Subject: Pool robot for private pools

Hello,

We sell pool equipment to private owners and want our own cordless robotic cleaner. Our customers are tired of cables floating across the pool. The robot should scrub and vacuum the floor, the walls and the waterline of pools up to 5 x 10 m and 3 m deep, and find its own way. Many of these floors have a slope break between the shallow and the deep end.

One charge has to last 3 hours of cleaning. We already stock a charger (29.4 V, 3 A, barrel plug 5.5 x 2.5 mm), which must fit, and the robot should be full again within 4 hours.

It should draw 10 m³ of water an hour and keep back everything coarser than 0.2 mm. It must hold 1 kg of wet sand and leaves, and the owner empties it from above without tools. No adult's finger may reach the pump's turning parts, even with the robot open.

People lift it out of the water with one hand while it is still full, so allow for a pull of 150 N. Dry, it should weigh no more than 9.5 kg. To fit our carton and shelf it must stay within 420 mm wide, 400 mm long and 270 mm high.

It lives in chlorinated water and lies in the sun between uses. The electrics must be sealed to IP68 for 3 m of water. Parts that wear from scrubbing should be replaceable by the owner.

We plan on 20,000 a year. It is a mid-priced product: cost matters, but it must not feel cheap. Processes and suppliers are up to you.

Regards

## Design

**What the pool asks for**

The largest pool has 50 m² of floor and, if it is 3 m deep all round, 30 x 3 = 90 m² of wall. With an inlet 150 mm wide and 12 m/min, I clean 1.8 m² a minute and cover the 140 m² in 78 minutes. Three hours then give two passes with time left for turns.

On a wall the robot must weigh almost nothing in the water, and something has to press it on. Out of the water the hard case is the 150 N lift.

**Tracks, and one ring for two jobs**

Four wheels would be simpler. With 186 mm between axles and the belly 11 mm up, they ground at a slope break of about 14°. A track spans the gap. It is moulded 0.9% short, which should give about 20 N in each run. Half of wet weight and jet together is 2.6 N, and a basket of sand adds 3 N. In the middle of a free run they would make it sag (2.6 + 3) x 186 / (4 x 20) = 13 mm and ground the belly. So a rail on the chassis lies 0.4 to 0.7 mm over the teeth of each lower run. Between rail and wheel 47 mm stay free and sag 5.6 x 47 / (4 x 20) = 3.3 mm, or 4 mm with the gap, which keeps the lowest screw heads, 5 mm up, clear. The tracks are TPU, toothed inside.

Each side has its own motor, so the robot steers by speed difference. A motor on the axle would put 1.4 N m through the sealed shaft. Instead a 14-tooth pinion drives a 62-tooth ring inside the front wheel, module 2, ratio 4.43. A second pinion in the same ring drives that side's half of the brush. A separate brush motor would need another sealed shaft; this needs none. The brush turns at 112 rpm and its 103 mm fins move at 36 m/min, three times the travel speed, so they scrub.

At 12 m/min the wheel turns at 25 rpm and the motor at 112. A 24 V, 10 W gear motor gives 0.35 N m at 120 rpm, or 1.4 N m at the wheel after about 10% loss. I allow 0.2 N m for the brush half, which is 0.9 at the wheel. The remaining 0.5 N m gives 6.6 N at each track's 76 mm radius. On a slope break the rail's friction, assumed at 0.5, takes up to 5.6 x 0.5 = 2.8 N of that. The wheel bushings take 80 x 0.2 x 12.7 / 76 = 2.7 N more, at an assumed friction of 0.2. The 1.1 N left fall short of the 7.7 / 2 x sin 30° = 1.9 N that a robot full of sand needs on a slope of 30°. That takes about 4% over the rated torque for a moment, and the motor stalls only at three times it.

Stalled, the wheel sees 4.8 N m and the pinion 1.08 N m, or 77 N at the teeth. Over 5.8 mm of full tooth width that is 77 / (5.8 x 2 x 0.28) = 24 MPa; acetal yields at about 65 and tires at about 25. The tooth force acts 33 mm from the bearing's middle and bends the 8 mm shaft with about 53 MPa. The shaft is turned from stainless 316, since the motor's own steel shaft must stay dry. Bearing and lip seals share the 8 x 22 x 7 size, so one housing in PBT-GF30 takes a 608 bearing and two seals.

**Water that also holds it on the wall**

10 m³/h against an estimated 3.5 kPa at 2,500 rpm is a specific speed near 280, which is a propeller's duty. A centrifugal pump with a side outlet would also waste the thrust. I send the jet straight out of the top: 2.78 kg/s at 1.3 m/s through the grille presses with 3.6 N. The 60 mm propeller needs about 24 W, or 0.09 N m; the motor is rated at 0.12.

To let 3.6 N hold it, the robot may sink with only about 1.7 N. Closed-cell floats sit low at the back and steel plates high under the front. That keeps the centre of mass close under the centre of buoyancy, so little moment tips the robot off the wall.

Water enters through a 150 x 25 mm slot, passes a flap into a lift-out basket of about 1.5 litres, and leaves through 180 micron mesh. A soft lip behind the slot keeps dirt in the suction. Two flaps at the rear open and drain the bay when the robot is lifted.

**One dry box**

Separate capsules for motors and battery would mean wet cables and a gland at each end. I put battery, boards and all three motors in one box, and every lead stays inside. Three rotating shafts cross its wall, besides fixed fittings on rings. The switch and charging socket sit in two towers that rise to the deck.

At 3 m the water presses the cover on with 0.03 N/mm² x 27,000 mm² = 0.8 kN, so depth helps the gasket. This is a 3 mm cord squeezed by a quarter under 16 M3 screws. Taken as one flat plate of 163 x 156 mm, the 3.5 mm roof sees 0.31 x 0.03 x 156² / 3.5² = 18 MPa. The real roof is stepped, but has holes. The cover is smoked polycarbonate, so the status lights and the infrared wall sensor work through it.

The charger fixes seven cells in series. Pump 32 W, tracks 12 W and logic 2 W make 46 W. One string of 3.2 Ah cells holds 80 Wh and stops after an hour and a half. Two strings hold 161 Wh, and 90% of that lasts 3.1 h. At 3 A the charge takes 6.4 / 3 = 2.1 h plus the taper.

An inertial sensor, motor encoders, a depth sensor and the wall sensor steer it. The pump's current tells water from air and shows a jam. Tower leads carry a loop, so the cover lifts 80 mm before they are unplugged.

**Housings at 20,000 a year**

That volume pays for injection moulds. Chassis, shell, deck and lid are ASA, which stands sun. The handle and box base are PC-ABS for toughness. Walls are about 3 mm with draft and rounded inside corners. The chassis needs slides for its two wheel wells and rear face; the shell is shaped to need none. Flat metal parts are stamped; foam seals, flaps and mesh are die cut.

The handle is a hollow bar on six 4.2 mm screws, with a grip plate closing it below. The 150 N act 157 mm from its rear edge. If the handle tips about that edge, the front screws carry about 80 N each. Fingers have 28 mm under the bar and 28 mm behind it.

**Building and opening it**

The sealed box is built and air-tested first, then gets propeller and duct and goes into the chassis. The basket follows. The top is assembled with deck, lid, handle, ballast and floats, lowered on and screwed from below. The brush comes next, then pinions, wheels and tracks from the sides.

The owner opens the lid to 105° and lifts the basket out. The brush skin is a wrap whose edge beads hook into a groove, so a worn one is peeled off by hand.

For a new track the owner levers the side panel off with a screwdriver at its edge. Square barbs would have to be broken, so the holding faces slope by 30°. Each clip bends 0.7 mm aside with 0.9 N and, at a friction of 0.4, lets go at about 0.9 x 6.9 = 6 N. That holds from the second time on: the first 0.2 mm of each face is square, and the wall's edge bears on 0.07 mm of it. This strip, 0.07 x 14 = 1 mm² of ASA at about 45 MPa, can hold up to 45 N until the screwdriver has rounded it off. The track then rolls off over the wheel covers, which stand 2.2 mm above the tips of its teeth. Half a turn takes 3.14 x 2.2 = 7 mm more length, under 1% of the track's 839 mm.

**Check against the brief**

- Size: met, 380 x 355 x 240 mm over wheel covers, brush, tracks and charging cap, of 420 x 400 x 270 allowed.
- Mass: met, 8.3 of 9.5 kg.
- 3 h run: 3.1 h worked out, to be tested. A pack aged by more than 4% misses it, so 3.5 Ah cells (3.4 h) must replace the 3.2 Ah ones. Near an empty pack the track motors may fall slightly under 12 m/min.
- Charger and 4 h charge: plug and voltage met; time to be tested.
- 10 m³/h: to be tested. 0.2 mm filtering: missed. About 1% of the flow slips through two 4 mm air vents in the basket's grip, and some water reaches the pump through the air gap over its duct; the 0.18 mm mesh filters what leaves through the basket's walls. Mesh there would trap air when wet, so the vents need float valves that close once the air is out, and the gap a flap that suction closes. Both need a trial with air and sand. Neither is in the model below yet, and both must be before it is released.
- 1 kg of dirt, emptied without tools: met for access and for room, as 1 kg of wet sand fills about 0.5 of the 1.5 litres; the cover's latches, which carry the full basket, are to be tested.
- Floor and slope break: to be tested. With a basket of sand the rails hold the sag to 4 mm, under screw heads that are 5 mm up.
- Walls and waterline: to be tested with a light load, missed with a basket of sand. A kilogram of sand weighs about 6 N under water, more than the jet can hold by friction. So the controller must finish walls and waterline before it starts on the floor, and the robot, which then stops out of reach, needs a hook for the owner's pole that isn't in the model yet. The buyer must say whether that will do; if not, the jet must press with 3.6 x 7.7 / 1.7 = 16 N. At the waterline each 100 ml that rises out adds 1 N, so the height it can reach must be worked out.
- Finding its way: to be tested with the software.
- Fingers: met for adults, and for the 8.6 mm test finger of children over three. The duct's bars leave 7.7 mm and the grille's openings 7.9 mm; a grille with fewer, wider cells would leave 11 mm and let that finger through to the propeller. Ribs of 1.6 mm at the foot, thinner toward the top, keep the jet at 1.3 m/s. The foot is about 5% tighter than with wide cells, which the flow test has to cover. A toddler's finger could still pass bars and grille. Openings too narrow for it would cost flow and thrust, and a warning in the manual doesn't remove the hazard. It stays open until a finer grille and bars are drawn and their flow is worked out.
- 150 N lift: to be tested.
- IP68 at 3 m: to be tested, with the polycarbonate's long-term stress in chlorinated water. The roof's 18 MPa exceed the 14 or so usual for lasting load, so it must be calculated with its steps and holes and, if need be, ribbed.
- Sun and chlorine: to be tested. The 304 strips, ballast and switch may stain and must become 316, and the PC-ABS handle needs a UV-stabilised grade.
- Wear parts: met for the brush skin and for the soft lip on its five screws, to be tested for the tracks: the side panels' sloped barbs must let go at up to 45 N each the first time and about 6 N later, and still hold in use.
- Cost: not costed. Parts, moulds and assembly must be priced at 20,000 a year, and the feel judged on a sample.

The trim worries me most. At 8.3 kg the robot must displace 8.1 litres to sink with 1.7 N, and the four ballast plates can correct only 3.3 N. It needs a tank test before the floats are fixed. The battery can be changed only in a workshop, because it lies under the track motors; I have yet to ask the buyer about that.

design.py (build123d, millimetres) builds the pieces and their assembly, and ends with product, the parts list, where each made piece names the folder of its shop programs. Its other words: bodies: what moves as one, the first standing still; joins: how the copies of a body hold; joints: a tree, each at 0 in the pose drawn; after: joints that move first; holds_by: the pair that keeps a setting, or hand, or load; stops: copies that meet at the end of a range; couples: gears, screws, belts and cables; rolls: how it runs on the floor; cables: drawn only; order: each copy with the way it comes from, and how far; show: about six seconds of the product at work; comes_out: pulls right out; along: threaded on before the wire is fixed; slings: cloth or cord fast to two bodies; in_place: wound, tied or threaded where it sits; limbs: a latch, tab or flap that bends as part of its piece; yearly: how many are made in a year; spec: the ratings, loads, sizes and flows of such a product; drives: what moves each axis; tools: tool points with their payload. Part 1 of 4:

FILE: design.py
import math
from functools import cache
from itertools import accumulate

from build123d import *


SIDES = (-1, 1)  # the right and the left side; the brush is at -y
SUB = Mode.SUBTRACT
WALL, TUB_WALL = 3, 3.8
CORNER_R, ROOT_R, RIB_R = 1.8, 1.3, 0.6  # inside corners of the housings' walls, of thinner walls, and at the roots of ribs
SHUT_OFF = 4  # the lean of edges along which the halves of a mould shut on each other
PILOT = {2.9: 2.3, 3.5: 2.8, 4.2: 3.3}  # cored holes for thread-forming screws
CLEAR = {2.9: 3.3, 3: 3.4, 3.5: 4, 4: 4.5, 4.2: 4.7}

# Running gear. Pieces on a cross axis have that axis as their z, measured from the robot's middle plane.
AXLE_Y, AXLE_Z = 93, 82
TRACK_IN, TRACK_OUT, TRACK_TEETH_OUT = 151, 183, 179.5
BAND_R, BAND, LUG_H, TRACK_TOOTH_H = 73.5, 4, 4.5, 4.2
RAIL_Z = AXLE_Z - BAND_R + TRACK_TOOTH_H + 0.4  # underside of the rail over each lower run, just clear of the track's teeth
WHEEL_TEETH, RUN_TEETH = 36, 14  # pitches round a wheel and along a straight run
TRACK_RUN = 2 * AXLE_Y - 3.6  # as moulded; stretched over the wheels by 0.9%, each run pulls with about 20 N
WHEEL_IN, WHEEL_WEB, WHEEL_OUT, HUB_OUT = 148, 160.5, 180, 174
RIM_R, RIM_BORE_R, BARB_Z = 67.8, 65.2, 176
WEB_R = 0.8  # at the roots of a wheel's web
WHEEL_GATE = (21, 36)  # radius and angle of the post on the web where the sprue is cut off, clear of bushing and pinions
STUB_END, STUB_R, BUSHING_R, WHEEL_PLAY = 174.4, 10, 12.7, 0.15
COVER_FACE, COVER_R, COVER_WALL, PETALS, PETAL_ANGLE = 190, 71.5, 2.8, 5, 5
BARB_W = 6.4
PANEL_FACE, PANEL_TOP, PANEL_TIP = 184, 71.3, 68
PANEL_LEGS, PANEL_LEG_W = ((6, 1), (-52, -1)), 14  # height over the axles and the way that the barb points
PANEL_RAMP = 30  # slope of the barbs' holding faces, so that the owner can lever a panel off

# Gearing: the motor's pinion and the brush's pinion both run in a ring inside the front wheel.
MODULE, RING_TEETH, PINION_TEETH = 2, 62, 14
RATIO = RING_TEETH / PINION_TEETH
GEAR_CENTRES = MODULE * (RING_TEETH - PINION_TEETH) / 2
MOTOR_ANGLE, BRUSH_ANGLE = 22, 222
MOTOR_Y, MOTOR_Z = (c + GEAR_CENTRES * f(math.radians(MOTOR_ANGLE)) for c, f in ((-AXLE_Y, math.cos), (AXLE_Z, math.sin)))
BRUSH_Y, BRUSH_Z = (c + GEAR_CENTRES * f(math.radians(BRUSH_ANGLE)) for c, f in ((-AXLE_Y, math.cos), (AXLE_Z, math.sin)))
PINION_HUB, PINION_FACE, PINION_W, PINION_SEAT = 144, 150, 8, 155.3
BACKLASH = 0.5  # lets the centres stray by 0.65; bushing, saddle and moulding take 0.5

# Drive shaft and its housing
SHAFT_D, SHAFT_FLATS, SHAFT_END = 8, 6, 153.5  # two flats press on the pinion with 9 MPa at the rated torque, 27 at stall
SOCKET_D, SOCKET_START, SOCKET_DEEP, SET_SCREW_AT = 12, 92, 15, 100
SHAFT_DRILL, SHAFT_TAP = 10, 7.5  # depths of the M3 hole in its end
BEARING_AT, BEARING_D, BEARING_W, BEARING_SEAT_D, SEAL_AT, HOUSING_END = 119, 22, 7, 21.98, 128, 142.5  # seats for a 608 bearing and two 8 x 22 x 7 seals
HOUSING_D, SADDLE_R = 29.4, 14.4  # the chassis' saddles hold the housings, and so the pinions, within 0.1
PORT_END, PORT_D, PORT_SCREW_R, HOUSING_FLANGE = 94, 47, 31, 4
GEARBOX_D, GEARBOX_OFF, GEARBOX_PCD, MOTOR_SHAFT_D = 37, 7, 31, 6  # face of a 37 mm spur gearhead
PLATE_T, MOTOR_PLATE_D, PLATE_KEY = 1.9, 46, 5

# Brush
BRUSH_IN, BRUSH_OUT, DISC_R, DISC_T = 5.5, 130.5, 37, 2.5
CORE_R, SKIN_BORE_R, SLEEVE_R, FIN_R, FIN_T, FINS = 25.5, 24.7, 28, 51.5, 1.4, 24  # the fins are 1.6 longer than the floor allows, and fold on it
SLIT_FIRST, SLIT_PITCH, SLIT_W, SLIT_R = 21, 29.5, 2, 35  # the slits end short of the fins' roots
SEAM_ANGLE = 180 / FINS  # the seam takes the place of the lowest row of fins, which gives a thumb room to press it shut
SEAM_W, GROOVE, CHANNEL_W = 0.8, (2.9, 4.6, 21.4, 19.6), 7.4  # the dovetail groove: half widths of its mouth and its room, radii of its widest place and its floor
JOURNAL_D, BUSH_D, BUSH_SEAT, BUSH_EAR, BUSH_SCREW = 11, 16, 141, 3.6, 15
SUPPORT_SCREWS = (-56, -40)

# Hull, in the robot's frame. Profiles are (y, z); a list is a smooth curve.
HULL_X, CHASSIS_X, BAY_X, REAR_RECESS_X = 146, 137.5, 134.4, 131
FLOOR_Z, SEAM_Z, REAR_SEAM_Z, TONGUE_Z, ARCH_Z, BROW_Z = 11, 100, 86, 116, 102.5, 195
BRUSH_GAP_Z, BAY_WALL_Y, ROOF_Y, STEP_Y = 124, -73, -122, 12
NOSE = [(-162.3, 124.5), (-153, 136.5), (-137, 154), (-115, 169), (-94, 175.7), (-60, 177.5), (-25, 177.5), (STEP_Y, 177.5)]
BACK = [(STEP_Y + 0.2, 169.5), (55, 168.8), (94, 165), (122, 157), (137, 150), (148, 142), (156, 132), (163, 117), (167, 100), (168, REAR_SEAM_Z)]
SEAM = [(150, REAR_SEAM_Z), (136, SEAM_Z), (-163, SEAM_Z)]
CHIN = [(-163, SEAM_Z), (-162.3, 78), (-158.5, 53), (-149, 33), (-130, 17), (-104, FLOOR_Z)]
HEEL = [(108, FLOOR_Z), (137, 21), (157, 43), (166.5, 68), (168, REAR_SEAM_Z)]
TAIL = [(92, FLOOR_Z), (112, 14), (132, 22.5), (149, 37), (159, 53), (163.1, 70), (164, REAR_SEAM_Z)]
ARCH = [(BAY_WALL_Y, 56), (-86.5, 86), (-116, ARCH_Z)]
WINDOW = [(99.5, 197), (78, 152)]  # (x, z) of the hand opening's side
TAB = [(55, 141), (36, 117)]  # (x, z) of the lid's tab
FINGER_Y, FINGER_Z, FINGER_X = 152, 97, 23
BULKHEAD_Y, BAFFLE_Y, BAY_OPENING = 36, 33, (109, 41, 136)
POSTS, POST_Z, TIE_Z = ((120, -88), (122, 22), (121, 100)), 110, 74  # screw posts between chassis and shell
INLET = (75, 58, 83)  # half width, front and back of the 150 x 25 inlet
SLOT_FIRST, SLOT_PITCH, SLOTS, SLOT_W, SLOT_Z = 21, 17, 6, 9, (40, 52)
ROLLER_D, ROLLER_W, ROLLER_PIN = 13, 7, (3, 20)
ROLLERS = [(s * x, 160, 70) for x in (25, 103.5) for s in SIDES] + [(x, 126, 21) for x in (-78, 0, 78)]
DRAIN_Y, DRAIN_Z, DRAIN_T, DRAIN_FLAP_X, DRAIN_FLAP_Z = 139, (40.5, 142), 2.8, 64, 82
FLAP_T, FLAP_SET, FLAP_SPIGOT_D, STRIP, STRIP_HOLES = 1.5, 1.3, 5.2, (56, 8, 1.21), (-22, 22)  # a flap is clamped under a screwed strip
SCRAPER_SCREWS, SCRAPER_T, SCRAPER_SEAT = ((0, 42), (65, 42), (85, 72)), 2.5, 8.8
GATE_PAD = (0, 10)  # where the sprue is cut off the floor
FLOOR_RIBS, FLOOR_RIB_Z, FLOOR_SLOTS = (-64, -32, -4, 24), 20, ((110, -48), (70, -12), (70, 10), (70, 31), (25, 31))

# Trim: it sinks with about 1.7 N in fresh water, between the axles. The ballast hangs high, so that the centre of mass is only 2 under that of
# buoyancy: 0.14 N m right the robot, and the jet's 3.6 N overcome that and hold it on a wall.
BALLAST_AT, BALLAST, BALLAST_PLATES, BALLAST_HOLES, BALLAST_HOLE_D, BALLAST_Z = (102, -39), (84, 48, 3.04), 2, 28, 3.7, 184
FLOAT = (12.6, 42, 128, 40, 150)  # half width, front, back, bottom and top

# Contours of the sculpted covers: (x, y, z) from the left side to the middle.
BROW_EDGE = [(133, 12, 189), (132.5, -40, 189.5), (131, -92, 188), (127.5, -121, 179), (122, -136, 163), (115.5, -148.5, 146), (108, -155.5, 135.5), (96, -158.5, 131.5), (50, -160.5, 130.5), (0, -161, 130.5)]
BROW_MID = [(130.5, 12, 192), (130.2, -40, 192.3), (129, -90, 191.5), (124, -115, 187), (117, -128, 178.5), (108.5, -137.5, 170), (99.5, -143, 165), (86.5, -146.5, 162.5), (46, -150.5, 162), (0, -151.5, 162)]
BROW_TOP = [(x, y, BROW_Z) for x, y in ((127.5, 12), (127.5, -40), (126.5, -88), (120, -108), (111.5, -117), (102, -122), (92, -125.5), (78, -128.5), (42, -132), (0, -133))]
HANDLE_WALL, HANDLE_END, HANDLE_RISE = 3.2, 11, ((-112, BROW_Z), (-162, 203.5))
HANDLE_FOOT = [(131, 11, 190), (131.5, -45, 190), (131, -92, 190), (127, -115, 190), (118, -132, 190), (103, -143.5, 190), (78, -153, 190), (42, -158.5, 190), (0, -160, 190)]
HANDLE_CREST = [(112, 11, 211.5), (113, -45, 213.5), (112.5, -90, 214.5), (108.5, -110, 215.5), (101, -124, 217), (89, -134, 219), (70, -141, 220.5), (38, -145.5, 221.5), (0, -146.5, 222)]
HANDLE_INNER = [(96.5, 11, 215), (97, -45, 216.8), (97.5, -86, 217.3), (95.5, -104, 217.8), (90, -116, 218.8), (80, -124, 220.2), (64, -129, 221.3), (35, -132, 222.2), (0, -132.5, 222.6)]
HANDLE_VENTS = ((103.3, -96), (50.3, -136.5))
GRIP_X, GRIP_Z, GRIP_T, GRIP_RIBS = 68, 205, 2.8, (0, 13, 43)
GRIP_EDGES = [(GRIP_X, -127.9), (55, -130.2), (35, -131.8), (0, -132.3)], [(GRIP_X, -142.6), (55, -144.9), (35, -147.1), (0, -148.2)]
HANDLE_SCREWS, GRIP_SCREWS, GRIP_BOSS_Z = ((106, -2), (106, -52), (105, -104)), ((26, -140), (60, -137.3)), 210
LID_FRONT, LID_WALL, TRIM_T = 13, 3, 1.7
LID_LAND = [(120, 147.5), (98, 142.1), (80, 138.4), (56, 135.5), (28, 133.9), (0, 133.4)]  # (x, z) of the rear rim's flat, 1 wide
TRIM_PIN, TRIM_PIN_D = (73.8, 45.5, 216.7), 2.4
LID_LINES = [
    [(145, 13, 177), (144.5, 55, 175), (141.5, 94, 169.5), (134, 121, 161.5), (125, 135, 155.5), (112, 144, 150), (86, 151.5, 143.5), (48, 155, 139.5), (0, 156, 138.5)],
    [(133.5, 13, 184), (132.5, 55, 181.5), (130.5, 92, 176.3), (125.5, 118, 169), (117, 131.5, 163), (104, 140, 156.5), (79, 147.5, 149.5), (44, 151.5, 145.5), (0, 152.5, 144.5)],
    [(132.3, 13, 189.7), (130.5, 55, 187), (127.8, 91, 181.8), (122.3, 116, 174.4), (113.5, 129, 168.3), (100.5, 137.5, 162), (76, 145, 155), (42, 149.3, 150.5), (0, 150.3, 149.3)],
    [(112, 13, 211), (108.5, 50, 207.5), (104, 83, 200.5), (97.5, 109, 191.5), (88.5, 125.5, 182), (76, 136, 173), (56, 142.5, 166), (31, 145, 162.5), (0, 145.8, 161.8)],
    [(95.5, 13, 214.7), (92.5, 48, 211), (87, 80, 204.3), (80, 105, 196.8), (71.5, 119.5, 190.8), (60, 129, 186), (43, 135, 183), (23, 137.5, 181.3), (0, 138, 181)],
    [(83.5, 13, 219.5), (79.5, 46, 215), (73.5, 77, 209), (66.5, 101, 202.5), (59.5, 115, 197.3), (49.5, 125, 193.5), (35.5, 130.5, 191.3), (19, 133, 190.3), (0, 133.5, 190)],
    [(71, 13, 222), (66.5, 45, 219), (59.5, 74, 213), (52.5, 92, 208.3), (46, 101.5, 205.3), (38, 107, 203.5), (27.5, 110.5, 202.3), (15, 112, 201.8), (0, 112.5, 201.6)],
    [(62, 13, 219.5), (58.5, 43, 217), (52.5, 70, 212), (46, 86, 208), (40, 94.5, 205.5), (33, 99.5, 204), (24, 102.5, 203), (13, 104, 202.5), (0, 104.5, 202.3)],
]
DECK_REAR, DECK_X, DECK_TONGUE_R = 11.5, 95.5, 37.5
DECK_FRONT = -104  # leaves 28 for the fingers behind the handle
DECK_SLOT = (57, -88, 8, 3.5)
DECK_Y = (34, 12, -35, -68, -88, -102, -113, -124)
DECK_LINES = [  # x at the back and at the front, then the height at each DECK_Y
    (98, 98, (213, 213.5, 214.7, 213.5, 209.5, 203, 195.5, 185.5)),
    (83.5, 83.5, (217.5, 218, 219, 217.3, 212, 205.3, 197, 186.3)),
    (80.5, 80.5, (221, 221.5, 222.3, 220.5, 214, 206.3, 197.6, 186.6)),
    (69, 68, (222, 222.4, 223, 221.3, 215.5, 207.7, 198.7, 187.2)),
    (62, 61, (219.4, 219.7, 220, 219.3, 215.8, 208.5, 199.3, 187.6)),
    (26, 26, (219, 220.2, 222.6, 220.8, 216, 208.7, 199.4, 187.7)),
]
DECK_BLENDS = (0.5, 0.7, 1.5, 1.5, 14)
DECK_SCREWS, DECK_BOSS_D = ((86, -4), (86, -76)), 7.6
CONTROL_X, CONTROL_Y, BUTTON_D, BUTTON_TOP, BUTTON_TRAVEL = 56, -65, 25, 226.5, 2.5
CAP_D, CAP_Z, CAP_TOP, CAP_RIBS, NECK_D, NECK_PITCH, NECK_TOP = 28, 222.5, 237, 24, 22, 1.5, 231
NECK_THREAD_Z, CAP_RING = 225.5, (22, 1.5)  # the cap's skirt slides over its O-ring and squeezes it by 23%
GRILLE_D, GRILLE_TOP, GRILLE_TILT = 64, 225, 5
GRILLE_Z, GRILLE_EAR, GRILLE_SCREW = 209.8, 2.2, 39

# Lid hinge and catch
HINGE_X, HINGE_Y, HINGE_Z, LID_OPEN = 56, -18, 209, 105
ARM_T, ARM_R, ARM_SEAT, ARM_FOOT, ARM_SCREWS, HINGE_STOP_Z = 4, (33, 42), 206, (15, 4.5), (29.5, 43), 215
CATCH_Y, CATCH_SEAT, CATCH_SCREW, CATCH_BARB, CATCH_BEND, LIP_Z = 133.3, 172, (7, 122), 1.4, 7, 145.5
CATCH_T, CATCH_ROOT, CATCH_RAMP = 3.5, 3, 20  # thickness of its foot and at its leg's root, and the slope of the barb's holding face
LIP_LEAD = 50  # the lip's lead-in, from the vertical: the catch's nose lands on it as it swings down

# Sealed box and pump
BOX_X, BOX_FRONT, BOX_REAR, BOX_R, BOX_WALL = 85, -141, 22, 28, 3.5
RIM_Z, FLANGE_T, FLANGE_W, RIM_SCREW_OUT = 140, 4.5, 12, 7.5
BOX_FLOOR = [(-101, 108), (-66, 78), (-65, 30)]
BOX_EARS, PLAIN_Z, DOME_Z, DOME_REAR = ((104, -115), (105, 0)), 163, 177, -88
BOX_PIN, COVER_PINS, PIN_D = (104, -105), ((92.5, -79), (-92.5, -40)), 3  # they place the box on the chassis and the cover on the box
TOWER_D, SWITCH_Z, SWITCH_STEM, DEPTH_SENSOR_AT, VALVE_AT, RELIEF_AT = 30, 214.8, (6, 9.4), (-24, -70), (13, -121), (22, -72)
RING_T, RING_SET = 1, 0.8  # flat seals under the fittings, free and tightened
SWITCH_NUT, SOCKET_NUT = (16, 19, 3), (12, 14, 4.3)  # thread, flats and height
BOX_CORNER_R = 1.5
PIN_SLOT, RIM_SLOT, RIM_ROUND = 1.6, 0.9, 60  # cover and base shrink 0.65 apart at most: the second pin's hole, and the screws' holes beyond 60 from the first pin, are so much longer toward it
GASKET_D, GASKET_IN = 3, -0.4  # cord, and its centre line's place from the wall's outer face
PUMP_Y, PUMP_FACE, PUMP_PCD, PUMP_BOSS_D, PUMP_SEAL_Z = -10, 148, 38, 20, 164
PUMP_PLATE, PUMP_PLATE_SCREWS, PUMP_FLAT = (82, 46), (34, 13), 7
PROP_D, PROP_Z, PROP_H, PROP_BLADES, PROP_SWEEP, BLADE_H, BLADE_ANGLE = 60, 194, 11, 4, 60, 6, 18
THROAT_D, DUCT_X, DUCT_ROOF, DUCT_REAR, DUCT_SCREWS = 62, 45, 190, 35.5, ((51, 8), (38, -45))
GUARD_BARS, GUARD_T = 8, 2  # gaps of 7.7 keep fingers out of the duct
BATTERY_AT, BATTERY, CLAMP_SCREW_X, CLAMP_W = -22, (134, 68, 40), 75.5, 27
PAD, PAD_X, PAD_SET = (22, 20, 3), 45, 2  # foam between the pack and its clamp
BOARD_AT, BOARD, BOARD_HOLES = (0, -93, 119), (140, 58, 1.6), ((-64, -23), (64, -23), (-64, 9), (64, 9), (0, 9))
PLUGS = {"switch": (-56, 22), "battery": (-36, 22), "right motor": (-12, 22), "left motor": (12, 22), "pump": (36, 22), "charger": (56, 22), "depth": (-34, -2), "light": (40, -16)}  # on the main board
LIGHT_Y, LIGHT_Z, LIGHT_BOARD, LIGHT_POST_X, LIGHT_PLUG, LENS_Z = -130, 146, (110, 25.5, 1.6), 49, (38, 9), 158
LENS = (54, 7)
SENSOR_AT, SENSOR_PITCH, SENSOR_HOOD, SENSOR_BORE = (-37.5, 18), 8, (18, 10, 7), 4.4  # infrared emitter and receiver on the light board
GEAR_MOTOR, PUMP_MOTOR = (24, 30.8, 13), (50, 64)  # lengths of gearhead, can and encoder; diameter and length

# Filter basket
BASKET = (100, 43, 128)  # half width, front and back at its rim
BASKET_Z, BASKET_TOP, BASKET_WALL, BASKET_DRAFT, COLLAR_Z, BASKET_GRIP_Z = 38, 148, 2.5, 1.5, 56, 172
THROAT_Z, THROAT_GASKET = BASKET_Z - 2.8, 4
LID_RIB = [(44, 225), (44, 210), (70, 202), (80, BASKET_GRIP_Z), (91, BASKET_GRIP_Z), (102, 192.5), (128, 184), (129, 225)]  # its toe holds the basket down
MESH_Z, MESH_T, MESH_W, INLET_STRIP_X = (46, 138), 0.3, (174, 60), 42
LATCH_W, LATCH_TOP, LATCH_CATCH = 24, 168, 1.4
VENT_X, VENT_D = 18, 4  # air leaves the basket through its grip; they pass 1% of the flow
BAFFLE_SEAL = [(43, 170), (52, 170), (52, 192), (100, 197), (120, 180), (122, 170), (141.2, 170), (141.2, 174.6), (130.3, 181.2), (128.6, 187.3), (108.3, 206.9), (92, 210.2), (67.7, 217.6), (64, 216.5),
               (64, 201.5), (48, 201.5), (48, 215.3), (43, 215.3)]  # (x, z)
BAFFLE_SEAL_R, BAFFLE_SEAL_T = 0.8, 3


# ---------------------------------------------------------------- features

def slope(degrees):
    return math.tan(math.radians(degrees))


def polar(r, degrees):
    return r * math.cos(math.radians(degrees)), r * math.sin(math.radians(degrees))


def both(places):
    """Places on the left and their twins on the right."""
    return [(s * x, y) for x, y in places for s in (SIDES if x else (1,))]


def outline(items, z=0, plane=Plane.XY):
    """A closed wire. A point is a corner, a list of three points an arc, a longer list a spline."""
    runs = [[plane.from_local_coords((*p, z)) for p in (item if isinstance(item, list) else [item])] for item in items]
    edges = []
    for run, following in zip(runs, runs[1:] + runs[:1]):
        if len(run) > 1:
            edges.append(Edge.make_three_point_arc(*run) if len(run) == 3 else Edge.make_spline(run))
        if (run[-1] - following[0]).length > 1e-6:
            edges.append(Edge.make_line(run[-1], following[0]))
    return Wire(edges)


def inset(items, by):
    """The same outline, moved inward."""
    flat = [p for item in items for p in (item if isinstance(item, list) else [item])]
    ring = [p for k, p in enumerate(flat) if math.dist(p, flat[k - 1]) > 1e-6]
    turn = math.copysign(1, sum(a[0] * b[1] - a[1] * b[0] for a, b in zip(ring, ring[1:] + ring[:1])))
    moved = {}
    for a, p, b in zip(ring[-1:] + ring, ring, ring[1:] + ring[:1]):
        m, n = (Vector(u[1] - v[1], v[0] - u[0]).normalized() * turn for u, v in ((a, p), (p, b)))
        moved[p] = tuple(Vector(p) + (m + n) * (by / (1 + m.dot(n))))[:2]
    return [[moved[p] for p in item] if isinstance(item, list) else moved[item] for item in items]


def eased(points, r):
    """A polygon with its corners rounded."""
    items = []
    for a, p, b in zip(points[-1:] + points, points, points[1:] + points[:1]):
        u, v = ((Vector(q) - Vector(p)).normalized() for q in (a, b))
        half = math.acos(u.dot(v)) / 2
        items.append([tuple(Vector(p) + w)[:2] for w in (u * (r / math.tan(half)), (u + v).normalized() * (r / math.sin(half) - r), v * (r / math.tan(half)))])
    return items


def cove(x, z, r, out, up):
    """The arc that rounds a wall's root at (x, z), from the floor to the wall; out and up point into the open."""
    return [(x + out * r * (1 - math.sin(a)), z + up * r * (1 - math.cos(a))) for a in (0, math.pi / 4, math.pi / 2)]


def rectangle(x0, x1, y0, y1, r=0):
    corners = [(x0, y0), (x1, y0), (x1, y1), (x0, y1)]
    return eased(corners, r) if r else corners


def lofted(low, z0, high, z1, plane=Plane.XY):
    return Solid.make_loft([outline(low, z0, plane), outline(high, z1, plane)], True)


def prism(items, z0, z1, draft=0, plane=Plane.XY):
    """An outline drawn at z0 and extruded to z1, narrowing by the draft."""
    if draft:
        return lofted(items, z0, inset(items, abs(z1 - z0) * slope(draft)), z1, plane)
    return Solid.extrude(Face(outline(items, z0, plane)), plane.z_dir * (z1 - z0))


def across(profile, x0, x1, draft=0):
    """A (y, z) profile extruded along x."""
    return prism(profile, x0, x1, draft, Plane.YZ)


def along(profile, y0, y1, draft=0):
    """An (x, z) profile extruded along y."""
    return prism(profile, -y0, -y1, draft, Plane.XZ)


def block(x0, x1, y0, y1, z0, z1, r=0, draft=0):
    """A block with round corners, drawn at z0 and narrowing toward z1 by the draft."""
    (x0, x1), (y0, y1), d = sorted((x0, x1)), sorted((y0, y1)), abs(z1 - z0) * slope(draft)
    if not draft:
        return prism(rectangle(x0, x1, y0, y1, r), z0, z1)
    return lofted(rectangle(x0, x1, y0, y1, r), z0, rectangle(x0 + d, x1 - d, y0 + d, y1 - d, r and max(r - d, 0.3)), z1)


def turned(profile, at=(0, 0), plane=Plane.XY):
    """An (r, z) profile revolved about the plane's z at a place."""
    solid = Solid.revolve(Face(outline(profile, 0, Plane.XZ)), 360, Axis.Z)
    return solid.moved(plane.location * Pos(*at))


def post(d, z0, z1, at=(0, 0), draft=0, plane=Plane.XY):
    """A round boss or hole, d across at z0 and narrowing toward z1 by the draft."""
    return turned([(0, z0), (d / 2, z0), (d / 2 - abs(z1 - z0) * slope(draft), z1), (0, z1)], at, plane)


def blended(solid, r, where):
    """The solid with those edges rounded whose box lies there."""
    return solid.fillet(r, [e for e in solid.edges() if where(e.bounding_box())])


def round_roots(piece, r, where=lambda box: True):
    """Rounds the corners in which the last feature meets the piece."""
    fillet([e for e in piece.edges(Select.NEW) if where(e.bounding_box())], r)


def pilot(screw, mouth, floor, at=(0, 0), plane=Plane.XY):
    """The hole for a thread-forming screw, with its lead-in."""
    r, way = PILOT[screw] / 2, math.copysign(1, floor - mouth)
    return turned([(0, mouth), (r + 0.4, mouth), (r, mouth + 0.5 * way), (r - abs(floor - mouth) * slope(0.55), floor), (0, floor)], at, plane)


def slotted(d, longer, z0, z1, at, toward, draft=0):
    """A hole that is so much longer toward another place."""
    r, x = d / 2, longer / 2
    slot = prism([[(x, -r), (x + r, 0), (x, r)], [(-x, r), (-x - r, 0), (-x, -r)]], z0, z1, draft)
    return slot.moved(Location(at, math.degrees(math.atan2(toward[1] - at[1], toward[0] - at[0]))))


def flap_spigot(z, at):
    """It places a flap, and stops the strip when the flap is squeezed."""
    return post(FLAP_SPIGOT_D, z, z + FLAP_SET, at)


def dowel_pin(d, root, tip, at):
    """A moulded pin with a lead-in."""
    way = math.copysign(1, tip - root)
    return turned([(0, root), (d / 2, root), (d / 2 - 0.04, tip - 0.6 * way), (d / 2 - 0.45, tip), (0, tip)], at)


def ringed(solid, count, start=0):
    return [solid.rotate(Axis.Z, start + 360 * k / count) for k in range(count)]


def mirrored(solids):
    return [s for solid in solids for s in (solid, solid.mirror(Plane.YZ))]


def hexagon(flats):
    return [polar(flats / math.sqrt(3), 60 * k) for k in range(6)]


def d_section(d, flat):
    """A shaft's section with its flat toward -x."""
    x = d / 2 - flat
    y = math.sqrt(d * d / 4 - x * x)
    return [[(x, -y), (d / 2, 0), (x, y)]]


def double_d(d, flats):
    """A shaft's section with a flat toward -x and one toward +x."""
    x = flats / 2
    y = math.sqrt(d * d / 4 - x * x)
    return [[(x, y), (0, d / 2), (-x, y)], [(-x, -y), (0, -d / 2), (x, -y)]]


def gear_outline(teeth, root, tip, thickness):
    """Involute teeth, pressure angle 20 deg, the first on +x."""
    pitch = MODULE * teeth / 2
    base = pitch * math.cos(math.radians(20))
    involute = lambda r: math.sqrt(max(r * r / base / base - 1, 0)) - math.acos(min(base / r, 1))
    half = lambda r: math.degrees(thickness / 2 / pitch + involute(pitch) - involute(r))
    radii = (max(root, base), (max(root, base) + tip) / 2, tip)
    items = []
    for a in (360 * k / teeth for k in range(teeth)):
        foot = [[polar(root, a + s * half(base))] if root < base else [] for s in SIDES]
        items += [*foot[0], [polar(r, a - half(r)) for r in radii], [polar(r, a + half(r)) for r in radii[::-1]], *foot[1]]
    return items


def whole(line):
    """A contour and its mirror image."""
    return [Vector(p) for p in line] + [Vector(-p[0], p[1], p[2]) for p in (tuple(q) for q in line[-2::-1])]


def bands(lines, blends, closed=False):
    """Faces between neighbouring contours, each crease blended over its width, and their edges at both ends."""
    spacing = [0, *accumulate(sum((line[k + 1] - line[k]).length for line in lines) for k in range(len(lines[0]) - 1))]
    curve = lambda line: Wire([Edge.make_spline(line, parameters=[s / spacing[-1] for s in spacing])])
    creases = []
    for k, (line, blend) in enumerate(zip(lines, blends)):
        if blend:
            a, b = ([p + (q - p).normalized() * min(blend, (q - p).length * 0.4) for p, q in zip(line, lines[n % len(lines)])] for n in (k - 1, k + 1))
            creases.append([curve(c) for c in (a, [(u + v) / 4 + p / 2 for u, v, p in zip(a, b, line)], b)])
        else:
            creases.append([curve(line)])
    strips = [c for c in creases if len(c) > 1] + [[a[-1], b[0]] for a, b in zip(creases, creases[1:] + creases[:closed])]
    faces = [face for strip in strips for face in Shell.make_loft(strip, len(strip) == 2).faces()]
    return faces, [e for face in faces for e in face.edges().sort_by(SortBy.LENGTH)[:2]], creases[0][0], creases[-1][0]


def sewn(faces):
    solid = Solid(Shell(faces))
    return solid.fix() if solid.volume < 0 or not solid.is_valid else solid


def bar(lines, blends):
    """A solid whose section runs through all the contours; its two ends are flat."""
    faces, ends, _, _ = bands(lines, blends, True)
    return sewn(faces + [Face(wire) for wire in Wire.combine(ends, 1e-4)])


def dome(lines, blends):
    """A solid under nested U-shaped contours, flat below and at the open end."""
    faces, ends, foot, crown = bands([whole(line) for line in lines], blends)
    chords = [Edge.make_line(wire @ 0, wire @ 1) for wire in (foot, crown)]
    if crown.bounding_box().size.Z < 1e-3:
        top = Face(Wire([*crown.edges(), chords[1]]))
    else:
        top = Face.make_surface_from_curves(half := crown.edge().trim(0, 0.5), half.mirror(Plane.YZ))
    return sewn([*faces, top, Face(Wire([*foot.edges(), chords[0]])), Face(Wire.combine(ends + chords, 1e-4)[0])])


def sunk(lines, by):
    """The contours moved along the surface's normal, to the left of their run; the ends keep their y."""
    grid, out = [whole(line) for line in lines], []
    for i, line in enumerate(grid):
        out.append([])
        for j, p in enumerate(line[:len(lines[0])]):
            run = line[j + 1] - line[max(j - 1, 0)]
            m, n = (run.cross(grid[k + 1][j] - grid[k][j]).normalized() for k in (max(i - 1, 0), min(i, len(grid) - 2)))
            q = p - (m + n) * (by / (1 + m.dot(n)))
            out[-1].append((q.X, q.Y if j else p.Y, q.Z))
    return out


def level(line, z):
    return [(x, y, z) for x, y, _ in line]


def flared(line, z, draft):
    """The foot of a drafted wall that runs down from a contour to z; it leans to the right of the contour's run."""
    full, out = whole(line), []
    for j, p in enumerate(full[:len(line)]):
        run = full[j + 1] - full[max(j - 1, 0)]
        q = p + Vector(run.Y, -run.X).normalized() * ((p.Z - z) * slope(draft))
        out.append((q.X, q.Y if j else p.Y, z))
    return out


def ended(lines, y, lean=0):
    """The contours with their open end at y, leaning by a draft."""
    return [[(line[0][0], y + (line[0][2] - BROW_Z) * slope(lean), line[0][2]), *line[1:]] for line in lines]


# ---------------------------------------------------------------- skin

@cache
def hull(depth=0):
    """The upper hull between the tracks, or the room at that depth inside it; it runs on below the seam."""
    profile = [(-163.8, 74), NOSE, BACK, (168.3, 74)]
    body = across(inset(profile, depth) if depth else profile, -150, 150)
    side = HULL_X - depth + (SEAM_Z - 70) * slope(0.7)
    body = (body & block(-side, side, -180, 180, 70 - depth, 200, draft=0.7)).solid()
    if depth in (0, WALL):
        body = body.fillet(ROOT_R if depth else 2, [e for e in body.edges() if abs(e.center().X) > 140 and e.geom_type != GeomType.LINE and e.length > 100 and e.center().Z > SEAM_Z])
    recess = REAR_RECESS_X + depth
    face = [(164.8 - depth, 70), (161.8 - depth, 125), (161.8 - depth, 150), (175, 150), (175, 70)]
    body, fingers = body.cut(across(face, -140, 140) & block(-recess, recess, 100, 180, 60, 160, draft=-0.7)), finger_recess(depth)
    hollowed = body.cut(fingers).solid()
    return hollowed.fillet(ROOT_R, new_edges(body, fingers, combined=hollowed)) if depth == WALL else hollowed


def finger_recess(depth=0):
    (x, z), (tip_x, tip_z) = TAB
    side = [(FINGER_X, FINGER_Z), (tip_x + 1, tip_z), (x + 1, z), (x + 2, 160)]
    front = [(FINGER_Y + 5 - depth, 90), (FINGER_Y + 4.6 - depth, FINGER_Z + 10 - depth), (FINGER_Y + 1.5 - depth, FINGER_Z + 10 - depth), (FINGER_Y - depth, 160), (180, 160), (180, 90)]
    return along(inset([*side, *[(-a, b) for a, b in side[::-1]]], -depth), 140, 175) & across(front, -80, 80)


@cache
def brow(depth=0):
    """The raised front that carries the handle."""
    lines = [flared(BROW_EDGE, 115, -1.2), BROW_EDGE, BROW_MID, BROW_TOP]
    if depth:
        foot, edge, mid, top = sunk(lines, -depth)
        lines = [level(foot, 115 + depth / 2), edge, mid, level(top, BROW_Z - depth)]
        lines[2:] = [[(x, y, min(z, BROW_Z - depth - 1.5)) for x, y, z in mid], lines[3]]
    return dome(ended(lines, STEP_Y - 0.8 - depth, -1), (0, 0 if depth else 1.5, 12, 0))


@cache
def lid_body(depth=0):
    lines = [flared(LID_LINES[0], 110, 1), *LID_LINES]
    if depth:
        lines = sunk(lines, depth)
        lines[0] = level(lines[0], 110 - depth)
    return dome(ended(lines, LID_FRONT - depth, 0), (0, *[0 if depth else b for b in (1.2, 2, 1.2, 3, 2, 0, 0)], 0))


@cache
def handle_body(depth=0):
    lines = [HANDLE_FOOT, HANDLE_CREST, HANDLE_INNER, flared(HANDLE_INNER, 190, 1.2)]
    if depth:
        lines = sunk(lines, -depth)
        lines[0], lines[3] = level(lines[0], 188), level(lines[3], 188)
    return bar([whole(line) for line in ended(lines, HANDLE_END - depth, -1)], (0, *{0: (2.5, 2), HANDLE_WALL: (1.5, 1.5)}.get(depth, (0, 0)), 0))


def under_handle(drop=0):
    (y0, z0), (y1, z1) = HANDLE_RISE
    return across([(30, z0 - drop), (y0, z0 - drop), (y1, z1 - drop), (-220, z1 - drop), (-220, 120), (30, 120)], -200, 200)


@cache
def deck_slab(top, bottom):
    """The deck's ridged surface between two depths."""
    def lines(drop, blend):
        half = [[Vector(x0 + (x1 - x0) * k / (len(DECK_Y) - 1), y, z - drop) for k, (y, z) in enumerate(zip(DECK_Y, heights))] for x0, x1, heights in DECK_LINES]
        return half + [[Vector(-p.X, p.Y, p.Z) for p in line] for line in half[::-1]], [0, *[b * blend for b in DECK_BLENDS + DECK_BLENDS[::-1]], 0]
    (upper, blends), (lower, _) = lines(top, not top), lines(bottom, not top)
    return bar(upper + lower[::-1], 2 * blends)


# ---------------------------------------------------------------- chassis

CHEEK = [CHIN, HEEL, *SEAM[:2]]


def side_plane(side, y=0, z=0, angle=0):
    """Its z runs outward on that side, its x lies at that angle from +y toward +z."""
    return Plane((0, y, z), (0, *polar(1, angle)), (side, 0, 0))


def chassis_room(wall=WALL):
    """The inside of the tub."""
    profile = [(BAY_WALL_Y + 1, FLOOR_Z), TAIL, (164.8, 140), (-175, 140), (-175, ARCH_Z), ARCH[::-1]]
    x = CHASSIS_X - wall + (140 - TONGUE_Z) * slope(0.55)
    return (across(inset(profile, wall * TUB_WALL / WALL), -140, 140) & block(-x, x, -180, 180, 140, 0, draft=0.55)).solid()


def brush_bay():
    x = BAY_X + 0.9
    return (across([(BAY_WALL_Y + 1.2, 0), (BAY_WALL_Y + 1, FLOOR_Z), ARCH, (ROOF_Y, ARCH_Z), (ROOF_Y + 0.1, 108), (-180, 108), (-180, 0)], -140, 140) & block(-x, x, -200, 0, 0, 110, draft=0.55)).solid()


def rear_face():
    return [(TAIL[0][0] - 1, 0), TAIL, (164.2, 130), (180, 130), (180, 0)]


def wheel_well():
    """The hollow behind the left track, inside the cheek's rim; it is deeper where the cheek stands out behind the tub."""
    heel = across(inset(CHEEK, WALL + 0.1), REAR_RECESS_X + WALL, HULL_X, -1) & across(inset(rear_face(), -1.8), 120, 150) & block(120, 150, 104, 180, 0, REAR_SEAM_Z)
    return blended(across(inset(CHEEK, WALL), CHASSIS_X, HULL_X + 4, -1), CORNER_R, lambda box: box.min.X < HULL_X).fuse(heel).solid()


def wheel_stub(y):
    """A screw boss with four ribs, on which a wheel's bushing is keyed."""
    plane = side_plane(1, y, AXLE_Z)
    ribs = [block(-a, a, -b, b, CHASSIS_X - 1, STUB_END, draft=0.55) for a, b in ((STUB_R + 1, 1.3), (1.3, STUB_R + 1))]
    cross = post(9.6, CHASSIS_X - 1, STUB_END, draft=0.55).fuse(*ribs) & post(2 * STUB_R + 0.6, CHASSIS_X - 1, STUB_END + 1, draft=0.55)
    return cross.solid().moved(plane.location)


def wheel_socket(y):
    """A stirrup and three ribs round the bushing's end; they tie the stub to the cheek's rim above and below."""
    r, end, top = BUSHING_R + 0.45, HULL_X - 0.2, SEAM_Z - 1.5
    stirrup = [(y - r - 2.5, top), [(y - r - 2.5, AXLE_Z), (y, AXLE_Z - r - 2.5), (y + r + 2.5, AXLE_Z)], (y + r + 2.5, top), (y + r, top), [(y + r, AXLE_Z), (y, AXLE_Z - r), (y - r, AXLE_Z)], (y - r, top)]
    ribs = [rectangle(y + dy - 1.1, y + dy + 1.1, *span) for dy, span in ((-4, (AXLE_Z + r - 0.3, top)), (4, (AXLE_Z + r - 0.3, top)), (0, (FLOOR_Z + 1.5, AXLE_Z - r - 1)))]
    return [across(profile, CHASSIS_X - 1, end, 0.55) for profile in (stirrup, *ribs)]


def track_rail():
    """Carries the left track's lower run where the edge of a slope break pushes it up; its ends lead the teeth in."""
    z, end = RAIL_Z, TRACK_TEETH_OUT - 0.5
    section = [(CHASSIS_X - 1, z), (HULL_X, z), (end, z + 0.3), (end, z + 2.9), cove(CHASSIS_X - 0.1, z + 3.4, ROOT_R, 1, 1), (CHASSIS_X - 1, z + 3.4 + ROOT_R)]
    rail = (along(section, -60, 60) & across(rectangle(-56, 56, z - 2, z + 8), CHASSIS_X - 2, end + 1, 0.55)).solid()
    return rail.cut(*[across([(s * 44, z - 0.5), (s * 57, z - 0.5), (s * 57, z + 2.2)], HULL_X + 1, end + 1) for s in SIDES]).solid()


def floor_slots():
    """The motor bay floods and drains through them."""
    return [block(x - 12, x + 12, y - 2.2, y + 2.2, 0, FLOOR_Z + TUB_WALL + 1, 2, 1) for x, y in both(FLOOR_SLOTS)]


def ballast_screws():
    return both([(BALLAST_AT[0], BALLAST_AT[1] + s * BALLAST_HOLES) for s in SIDES])


def side_openings():
    """What the left slide forms in the side wall."""
    left, inner = side_plane(1), BAY_X - 2
    half, r = JOURNAL_D / 2 + 0.5, BUSH_D / 2 + 0.05
    rise = math.sqrt(r * r - half * half)
    keyhole = [(BRUSH_Y - half, 0), (BRUSH_Y + half, 0), [(BRUSH_Y + half, BRUSH_Z - rise), (BRUSH_Y, BRUSH_Z + r), (BRUSH_Y - half, BRUSH_Z - rise)]]
    return [across(keyhole, inner, HULL_X + 1).fuse(across(rectangle(BRUSH_Y - half - 1, BRUSH_Y + half + 1, -1, 25), CHASSIS_X, HULL_X + 1, -1)),
            *[pilot(4.2, STUB_END, CHASSIS_X - 0.5, (s * AXLE_Y, AXLE_Z), left) for s in SIDES],
            *[pilot(2.9, BUSH_SEAT, inner, (BRUSH_Y + s * BUSH_SCREW, BRUSH_Z), left) for s in SIDES],
            *[across(rectangle(-PANEL_LEG_W / 2 - 0.3, PANEL_LEG_W / 2 + 0.3, *sorted((AXLE_Z + v + 0.1 * way, AXLE_Z + v - 4 * way))), inner, CHASSIS_X + 1, -1) for v, way in PANEL_LEGS]]


def housing_notch(way, reach):
    """The saddle for the left bearing housing, open upward, or the shell's wider notch over it."""
    r = SADDLE_R if way > 0 else SADDLE_R + 0.6
    return across([[(MOTOR_Y - r, MOTOR_Z), (MOTOR_Y, MOTOR_Z - way * r), (MOTOR_Y + r, MOTOR_Z)], (MOTOR_Y + r + 0.5, MOTOR_Z + way * reach), (MOTOR_Y - r - 0.5, MOTOR_Z + way * reach)], 125, 150)


def roller_plane(x, y, z):
    """Its z is the way that the roller comes from: from behind for the upper row, from below for the lower."""
    return Plane((x, y, z), (1, 0, 0), (0, 1, 0) if z > SLOT_Z[0] else (0, 0, -1))


def roller_pocket(place):
    """A window for the roller and a slot for its pin, which snaps in behind a neck."""
    (d, long), w, r = ROLLER_PIN, ROLLER_W / 2 + 0.5, ROLLER_D / 2 + 1
    seat = [[(-1.3, 0.8), (0, -d / 2 - 0.03), (1.3, 0.8)], (1.3, 1.3), (1.9, 2.6), (2.1, 14), (-2.1, 14), (-1.9, 2.6), (-1.3, 1.3)]
    deep = 4 if place[2] > SLOT_Z[0] else r
    return block(-w, w, -r, r, -deep, 14, draft=-1).fuse(across(seat, -long / 2 - 0.2, long / 2 + 0.2)).moved(roller_plane(*place).location)


def roller_hood(x, y, z):
    """Shuts a lower roller's pocket off from the filter bay."""
    w, r, pin = ROLLER_W / 2 + 3, ROLLER_D / 2 + 3.5, ROLLER_PIN[1] / 2 + 2.7
    return [block(x - w, x + w, y - r, y + r, z + r, 0, draft=-1), block(x - pin, x + pin, y - 4.5, y + 4.5, z + 4, 0, draft=-1)]


def well_vents():
    """A slot in the top of each screw well lets its air out."""
    return [block(x - 1, x + 1, y, y - 8, POST_Z - WALL - 2, POST_Z + 1, draft=-1) for x, y in both(POSTS)]


def drain_slots():
    return [along(rectangle(x - SLOT_W / 2, x + SLOT_W / 2, *SLOT_Z), 143, 165, -1) for x, _ in both([(SLOT_FIRST + k * SLOT_PITCH, 0) for k in range(SLOTS)])]


def chassis_cores(grow=0):
    """The hollows of the screw wells and of the box's rear pedestals, open below."""
    return [*[post(8.8 + grow, POST_Z - WALL + grow / 2, 0, at, -0.7) for at in both(POSTS)],
            *[post(6 + grow, RIM_Z - FLANGE_T - 14 + grow / 2, 0, at, -1) for at in both(BOX_EARS[1:])]]

@cache
def make_chassis():
    room = blended(chassis_room(), CORNER_R, lambda box: box.min.Z < TONGUE_Z and box.max.Y > ROOF_Y and (box.size.X < WALL or box.max.Y < 0 and box.max.Z < FLOOR_RIB_Z))
    bay = blended(brush_bay(), CORNER_R, lambda box: box.size.X < WALL and box.min.Y > ROOF_Y - 1 and box.max.Z < ARCH_Z + 1)
    within = chassis_room(WALL / 2)
    rear = across(rear_face(), -140, 140) & block(-REAR_RECESS_X - 1, REAR_RECESS_X + 1, 0, 200, 0, 95, draft=0.6)
    floor, top = FLOOR_Z + WALL / 2, RIM_Z - FLANGE_T
    with BuildPart() as chassis:
        add(across(CHEEK, -HULL_X, HULL_X))
        add(mirrored([(across([(-157, 90), (-156.6, TONGUE_Z), (132, TONGUE_Z), (132.4, 90)], BAY_X - 3, CHASSIS_X + 1) & block(0, CHASSIS_X, -170, 170, SEAM_Z - 3, TONGUE_Z, draft=0.6)).solid()]))  # tongues inside the shell
        round_roots(chassis, ROOT_R, lambda box: box.size.X < 1 and box.size.Y > WALL and abs(box.center().X) > BAY_X)
        add(across([(BAY_WALL_Y + 2, 60), (BAY_WALL_Y + 2, 101), (-90, ARCH_Z + TUB_WALL + 1), (ROOF_Y - 2, ARCH_Z + TUB_WALL + 1), (ROOF_Y - 2, 60)], -BAY_X - 1, BAY_X + 1))  # roof over the brush
        add([room, bay, rear, *mirrored([wheel_well()])], mode=SUB)
        add(mirrored([wheel_socket(s * AXLE_Y)[-1] for s in SIDES]))
        round_roots(chassis, RIB_R, lambda box: box.size.Z > 20)
        add(mirrored([rib for s in SIDES for rib in wheel_socket(s * AXLE_Y)[:-1]]))
        round_roots(chassis, RIB_R, lambda box: box.size.X < 0.1 and box.size.Y > 5 and box.min.Z < AXLE_Z - BUSHING_R - 2)
        add(mirrored([wheel_stub(s * AXLE_Y) for s in SIDES]))
        round_roots(chassis, 0.4)
        add(mirrored([post(7, CHASSIS_X - 1, BUSH_SEAT, (BRUSH_Y + s * BUSH_SCREW, BRUSH_Z), 1, side_plane(1)) for s in SIDES]))
        add(mirrored([block(CHASSIS_X + 1, HULL_X + 1, -54, 54, FLOOR_Z - 2, RAIL_Z + 1.5)]), mode=SUB)  # the rail takes the place of the cheek's rim, so the wall stays even
        add(mirrored([track_rail()]))
        # inside
        wells = [post(13.6, POST_Z, 0, at, -0.7) for at in both(POSTS)]
        wells += [post(9.6, top, 0, at, -1) for at in both(BOX_EARS[1:])] + [post(8, top, ARCH_Z, at, -0.6) for at in both(BOX_EARS[:1])]
        wells += [post(4.6, top, AXLE_Z, BOX_PIN, -0.6), block(BOX_PIN[0] - 0.9, BOX_PIN[0] + 0.9, BOX_EARS[0][1] + 3, BOX_PIN[1], top - 2, AXLE_Z, draft=-0.55)]
        ties = mirrored([block(x, 136, y - 0.9, y + 0.9, TIE_Z if y > BULKHEAD_Y else POST_Z - 8, 0, draft=-0.5) for x, y in POSTS])
        bulkhead = block(-136, 136, BULKHEAD_Y + 0.5, BULKHEAD_Y + 2.5, SEAM_Z, 0, draft=-0.55)
        x, y0, y1 = INLET
        throat = block(-x - 2.6, x + 2.6, y0 - 2.6, y1 + 2.6, THROAT_Z, floor, 5, -0.6)
        rests = mirrored([block(69, 71, 94, 133, 62, 0, draft=-0.55), block(86, 88, BULKHEAD_Y + 1, 54, 62, 0, draft=-0.55), block(88, 108, 84, 86, 62, 0, draft=-0.55)])
        rests = [rib - basket_body(-0.3).moved(Pos(0, 0, 0.3)) for rib in rests]
        ribs = [block(-136, 136, y - 0.9, y + 0.9, FLOOR_RIB_Z, 0, draft=-1) for y in FLOOR_RIBS] + [block(-136, 136, DRAIN_Y + 0.3, DRAIN_Y + 2.5, DRAIN_Z[0], 20, draft=-1)]
        guides = mirrored([block(129, 136, DRAIN_Y + dy, DRAIN_Y + dy + 1.4, REAR_SEAM_Z - 2, 20, draft=-0.55) for dy in (-2.3, 3.7)])
        seats = [block(x + s * 4.7, x + s * 7.7, y - 6, y + 4, z + 5, 10, draft=-0.55) for x, y, z in ROLLERS if z > SLOT_Z[0] for s in SIDES]
        seats += [hood for place in ROLLERS if place[2] < SLOT_Z[0] for hood in roller_hood(*place)]
        from_below = [(at, SCRAPER_SEAT) for at in both(SCRAPER_SCREWS)] + [((0, y), FLOOR_Z) for y in SUPPORT_SCREWS]
        posts = [post(7.6, 24, floor, at, -1) for at, _ in from_below]
        posts += [post(6.4, SCRAPER_SEAT, floor, at, -1) for at in both(SCRAPER_SCREWS)]  # the scraper's washers seat on them
        posts += [post(9, SCRAPER_SEAT, floor, GATE_PAD, -10), dowel_pin(PIN_D, top, RIM_Z, BOX_PIN)]
        inside = lambda solids: [piece for s in solids for piece in (s & within).solids()]
        add([*inside([bulkhead]), throat])
        round_roots(chassis, ROOT_R, lambda box: box.min.Z < SEAM_Z - 1)
        add(inside(wells))
        round_roots(chassis, ROOT_R, lambda box: box.max.Z < FLOOR_RIB_Z and box.min.Y > BAY_WALL_Y)
        add(inside(ties))
        round_roots(chassis, RIB_R, lambda box: box.size.Z > 6 and box.min.Y > 0)
        add(inside(ribs))
        round_roots(chassis, RIB_R, lambda box: box.size.X > WALL)
        add(inside(rests))
        round_roots(chassis, RIB_R, lambda box: box.max.Y < 90 and box.diagonal > 2.9)
        add(inside([*guides, *seats]) + posts)
        add(block(-x, x, y0, y1, BASKET_Z, 0, 3, -0.6), mode=SUB)  # inlet
        add([*chassis_cores(), *floor_slots(), post(11, FLOOR_Z + TUB_WALL + 0.5, FLOOR_Z + 2, GATE_PAD, 25)], mode=SUB)
        add([post(CLEAR[4.2], POST_Z - 4, POST_Z + 1, at) for at in both(POSTS)] + well_vents(), mode=SUB)
        add([pilot(4.2, top, ARCH_Z + TUB_WALL if y < BAY_WALL_Y else top - 15, (x, y)) for x, y in both(BOX_EARS)], mode=SUB)
        add([pilot(3.5, z, 22.5, at) for at, z in from_below], mode=SUB)
        add(mirrored([*side_openings(), housing_notch(1, 30)]), mode=SUB)
        add([*drain_slots(), *map(roller_pocket, ROLLERS)], mode=SUB)
    return chassis.part


@cache
def make_roller():
    r, w, bore = ROLLER_D / 2, ROLLER_W / 2, ROLLER_PIN[0] / 2 + 0.12
    with BuildPart() as roller:
        add(turned([(bore, -w), (3.4, -w), (3.6, -w + 1), (r - 1.6, -w + 1), (r - 1.4, -w + 0.3), (r - 0.6, -w + 0.3), (r - 0.1, -w + 1), (r, 0),
                    (r - 0.1, w - 1), (r - 0.6, w - 0.3), (r - 1.4, w - 0.3), (r - 1.6, w - 1), (3.6, w - 1), (3.4, w), (bore, w)]))
    return roller.part


@cache
def make_drain_wall():
    """The back of the filter bay. Its z points to the rear; its y points down."""
    low, high = DRAIN_Z
    edge = [(133.4, -low), (133.9, 2.7 - SEAM_Z), (142.6, 2.7 - SEAM_Z), (142.1, -high)]
    screws = both([(DRAIN_FLAP_X + dx, -DRAIN_FLAP_Z) for dx in STRIP_HOLES])
    with BuildPart() as wall:
        add(prism([*edge, *[(-x, y) for x, y in edge[::-1]]], 0, DRAIN_T))
        add([block(x - 5.5, x + 5.5, -74, -52, -1, 4, 2) for x, _ in both([(DRAIN_FLAP_X + 14 * k, 0) for k in (-1.5, -0.5, 0.5, 1.5)])], mode=SUB)
        add([solid for at in screws for solid in (flap_spigot(DRAIN_T, at), post(6.4, 0, -6.5, at, 1))])
        add([pilot(2.9, DRAIN_T + FLAP_SET, -5, at) for at in screws], mode=SUB)
    return wall.part


@cache
def make_drain_flap():
    """Suction holds it shut; it opens when the robot is lifted."""
    with BuildPart() as flap:
        with BuildSketch():
            with Locations((0, 14)):
                RectangleRounded(60, 40, 3)
            with Locations([(x, 0) for x in STRIP_HOLES]):
                Circle(FLAP_SPIGOT_D / 2, mode=SUB)
        extrude(amount=FLAP_T)
    return flap.part


@cache
def make_flap_strip():
    """Clamps the root of a flap."""
    with BuildPart() as strip:
        with BuildSketch():
            RectangleRounded(*STRIP[:2], 2)
            with Locations([(x, 0) for x in STRIP_HOLES]):
                Circle(CLEAR[2.9] / 2, mode=SUB)
        extrude(amount=STRIP[2])
    return strip.part


@cache
def make_scraper():
    """A soft lip behind the inlet that keeps dirt in the suction."""
    x, y0, y1 = INLET
    with BuildPart() as scraper:
        add(block(-x - 17, x + 17, SCRAPER_SCREWS[0][1] - 7, y1 + 9, FLOOR_Z, FLOOR_Z - SCRAPER_T, 6))
        add(block(-x - 1, x + 1, y0 - 3, y1 + 1, 0, FLOOR_Z + 1, 4), mode=SUB)
        add(block(-x - 9, x + 9, y1 + 4, y1 + 6.2, FLOOR_Z - SCRAPER_T, 1.5, draft=3))
        add([post(6.7, 0, FLOOR_Z + 1, at) for at in both(SCRAPER_SCREWS)], mode=SUB)
    return scraper.part


@cache
def make_ballast():
    """Trims the robot; the plates are stacked under the shell's brow."""
    with BuildPart() as plate:
        with BuildSketch():
            RectangleRounded(*BALLAST[:2], 8)
            with Locations([(s * BALLAST_HOLES, 0) for s in SIDES]):
                Circle(BALLAST_HOLE_D / 2, mode=SUB)
        extrude(amount=BALLAST[2])
    return plate.part


@cache
def make_float():
    """Closed-cell foam, pushed on a rear post of the shell and caught over the chassis' screw well."""
    half, y0, y1, z0, z1 = FLOAT
    with BuildPart() as foam:
        add(block(-half, half, y0 - POSTS[2][1], y1 - POSTS[2][1], z1, z0, 5, 1))
        add([post(9.4, POST_Z, z1 + 1, draft=0.55), post(14.2, POST_Z + 0.3, z0 - 1, draft=-0.7), block(-half - 1, half + 1, -1.5, 1.5, TIE_Z + 2, z0 - 1, draft=-1)], mode=SUB)
    return foam.part


# ---------------------------------------------------------------- upper shell, deck and handle

def window(grow=0):
    (x0, z0), (x1, z1) = WINDOW
    corners = [(x0 + 5, z0 + 10.5), (x1, z1), (-x1, z1), (-x0 - 5, z0 + 10.5)]
    return along(inset(eased(corners, 14)[1:3] + [corners[3], corners[0]], -grow), -170, -100)


def below_seam(lift=0):
    return across([(y, z + lift) for y, z in ((180, REAR_SEAM_Z), *SEAM[:2], (-180, SEAM_Z))] + [(-180, 40), (180, 40)], -180, 180)


def brush_gap():
    side = [(BAY_X + 0.3, 90), (BAY_X + 0.2, SEAM_Z - 1), (BAY_X + 0.2 - (BRUSH_GAP_Z - SEAM_Z) * slope(SHUT_OFF), BRUSH_GAP_Z)]  # the ends lean
    return along([*side, *[(-x, z) for x, z in side[::-1]]], -170, -150)


def shell_openings():
    """What is open from above: the filter bay, the duct's way, the room under the deck and the slots for the hinge arms."""
    x, y0, y1 = BAY_OPENING
    under_deck = [(79, 6), (79, -96), (93, -104), (93, -140), (-93, -140), (-93, -104), (-79, -96), (-79, 6)]
    return [block(-x, x, y0, y1 - slope(SHUT_OFF), LIP_Z - 1, 200, 10, -SHUT_OFF), across([(y1 - 2, LIP_Z + 0.5), (y1, LIP_Z + 0.5), (y1 + 7 * slope(LIP_LEAD), LIP_Z + 7.5), (y1 - 2, LIP_Z + 7.5)], -13, 13), prism(under_deck, BROW_Z - 5, BROW_Z + 1, -SHUT_OFF),
            block(-DUCT_X - 0.4, DUCT_X + 0.4, 0, y0 + 2, PLAIN_Z, 200, draft=-SHUT_OFF),
            *mirrored([block(HINGE_X - 2.8, HINGE_X + 2.8, 0, 25, 164, 200, draft=-SHUT_OFF)])]


def baffle(x0, x1, z):
    """Part of the wall that shuts the filter bay off in front, up to the lid, so that the pump draws through the inlet."""
    return (block(x0, x1, BAFFLE_Y, BAFFLE_Y + 2.5, z, 225, draft=0.55) & lid_body(LID_WALL + 0.5)).solid()


def shell_cores(grow=0):
    return [post(6.4 + grow, POST_Z + 15 - grow / 2, 200, at, -0.7) for at in both(POSTS)]
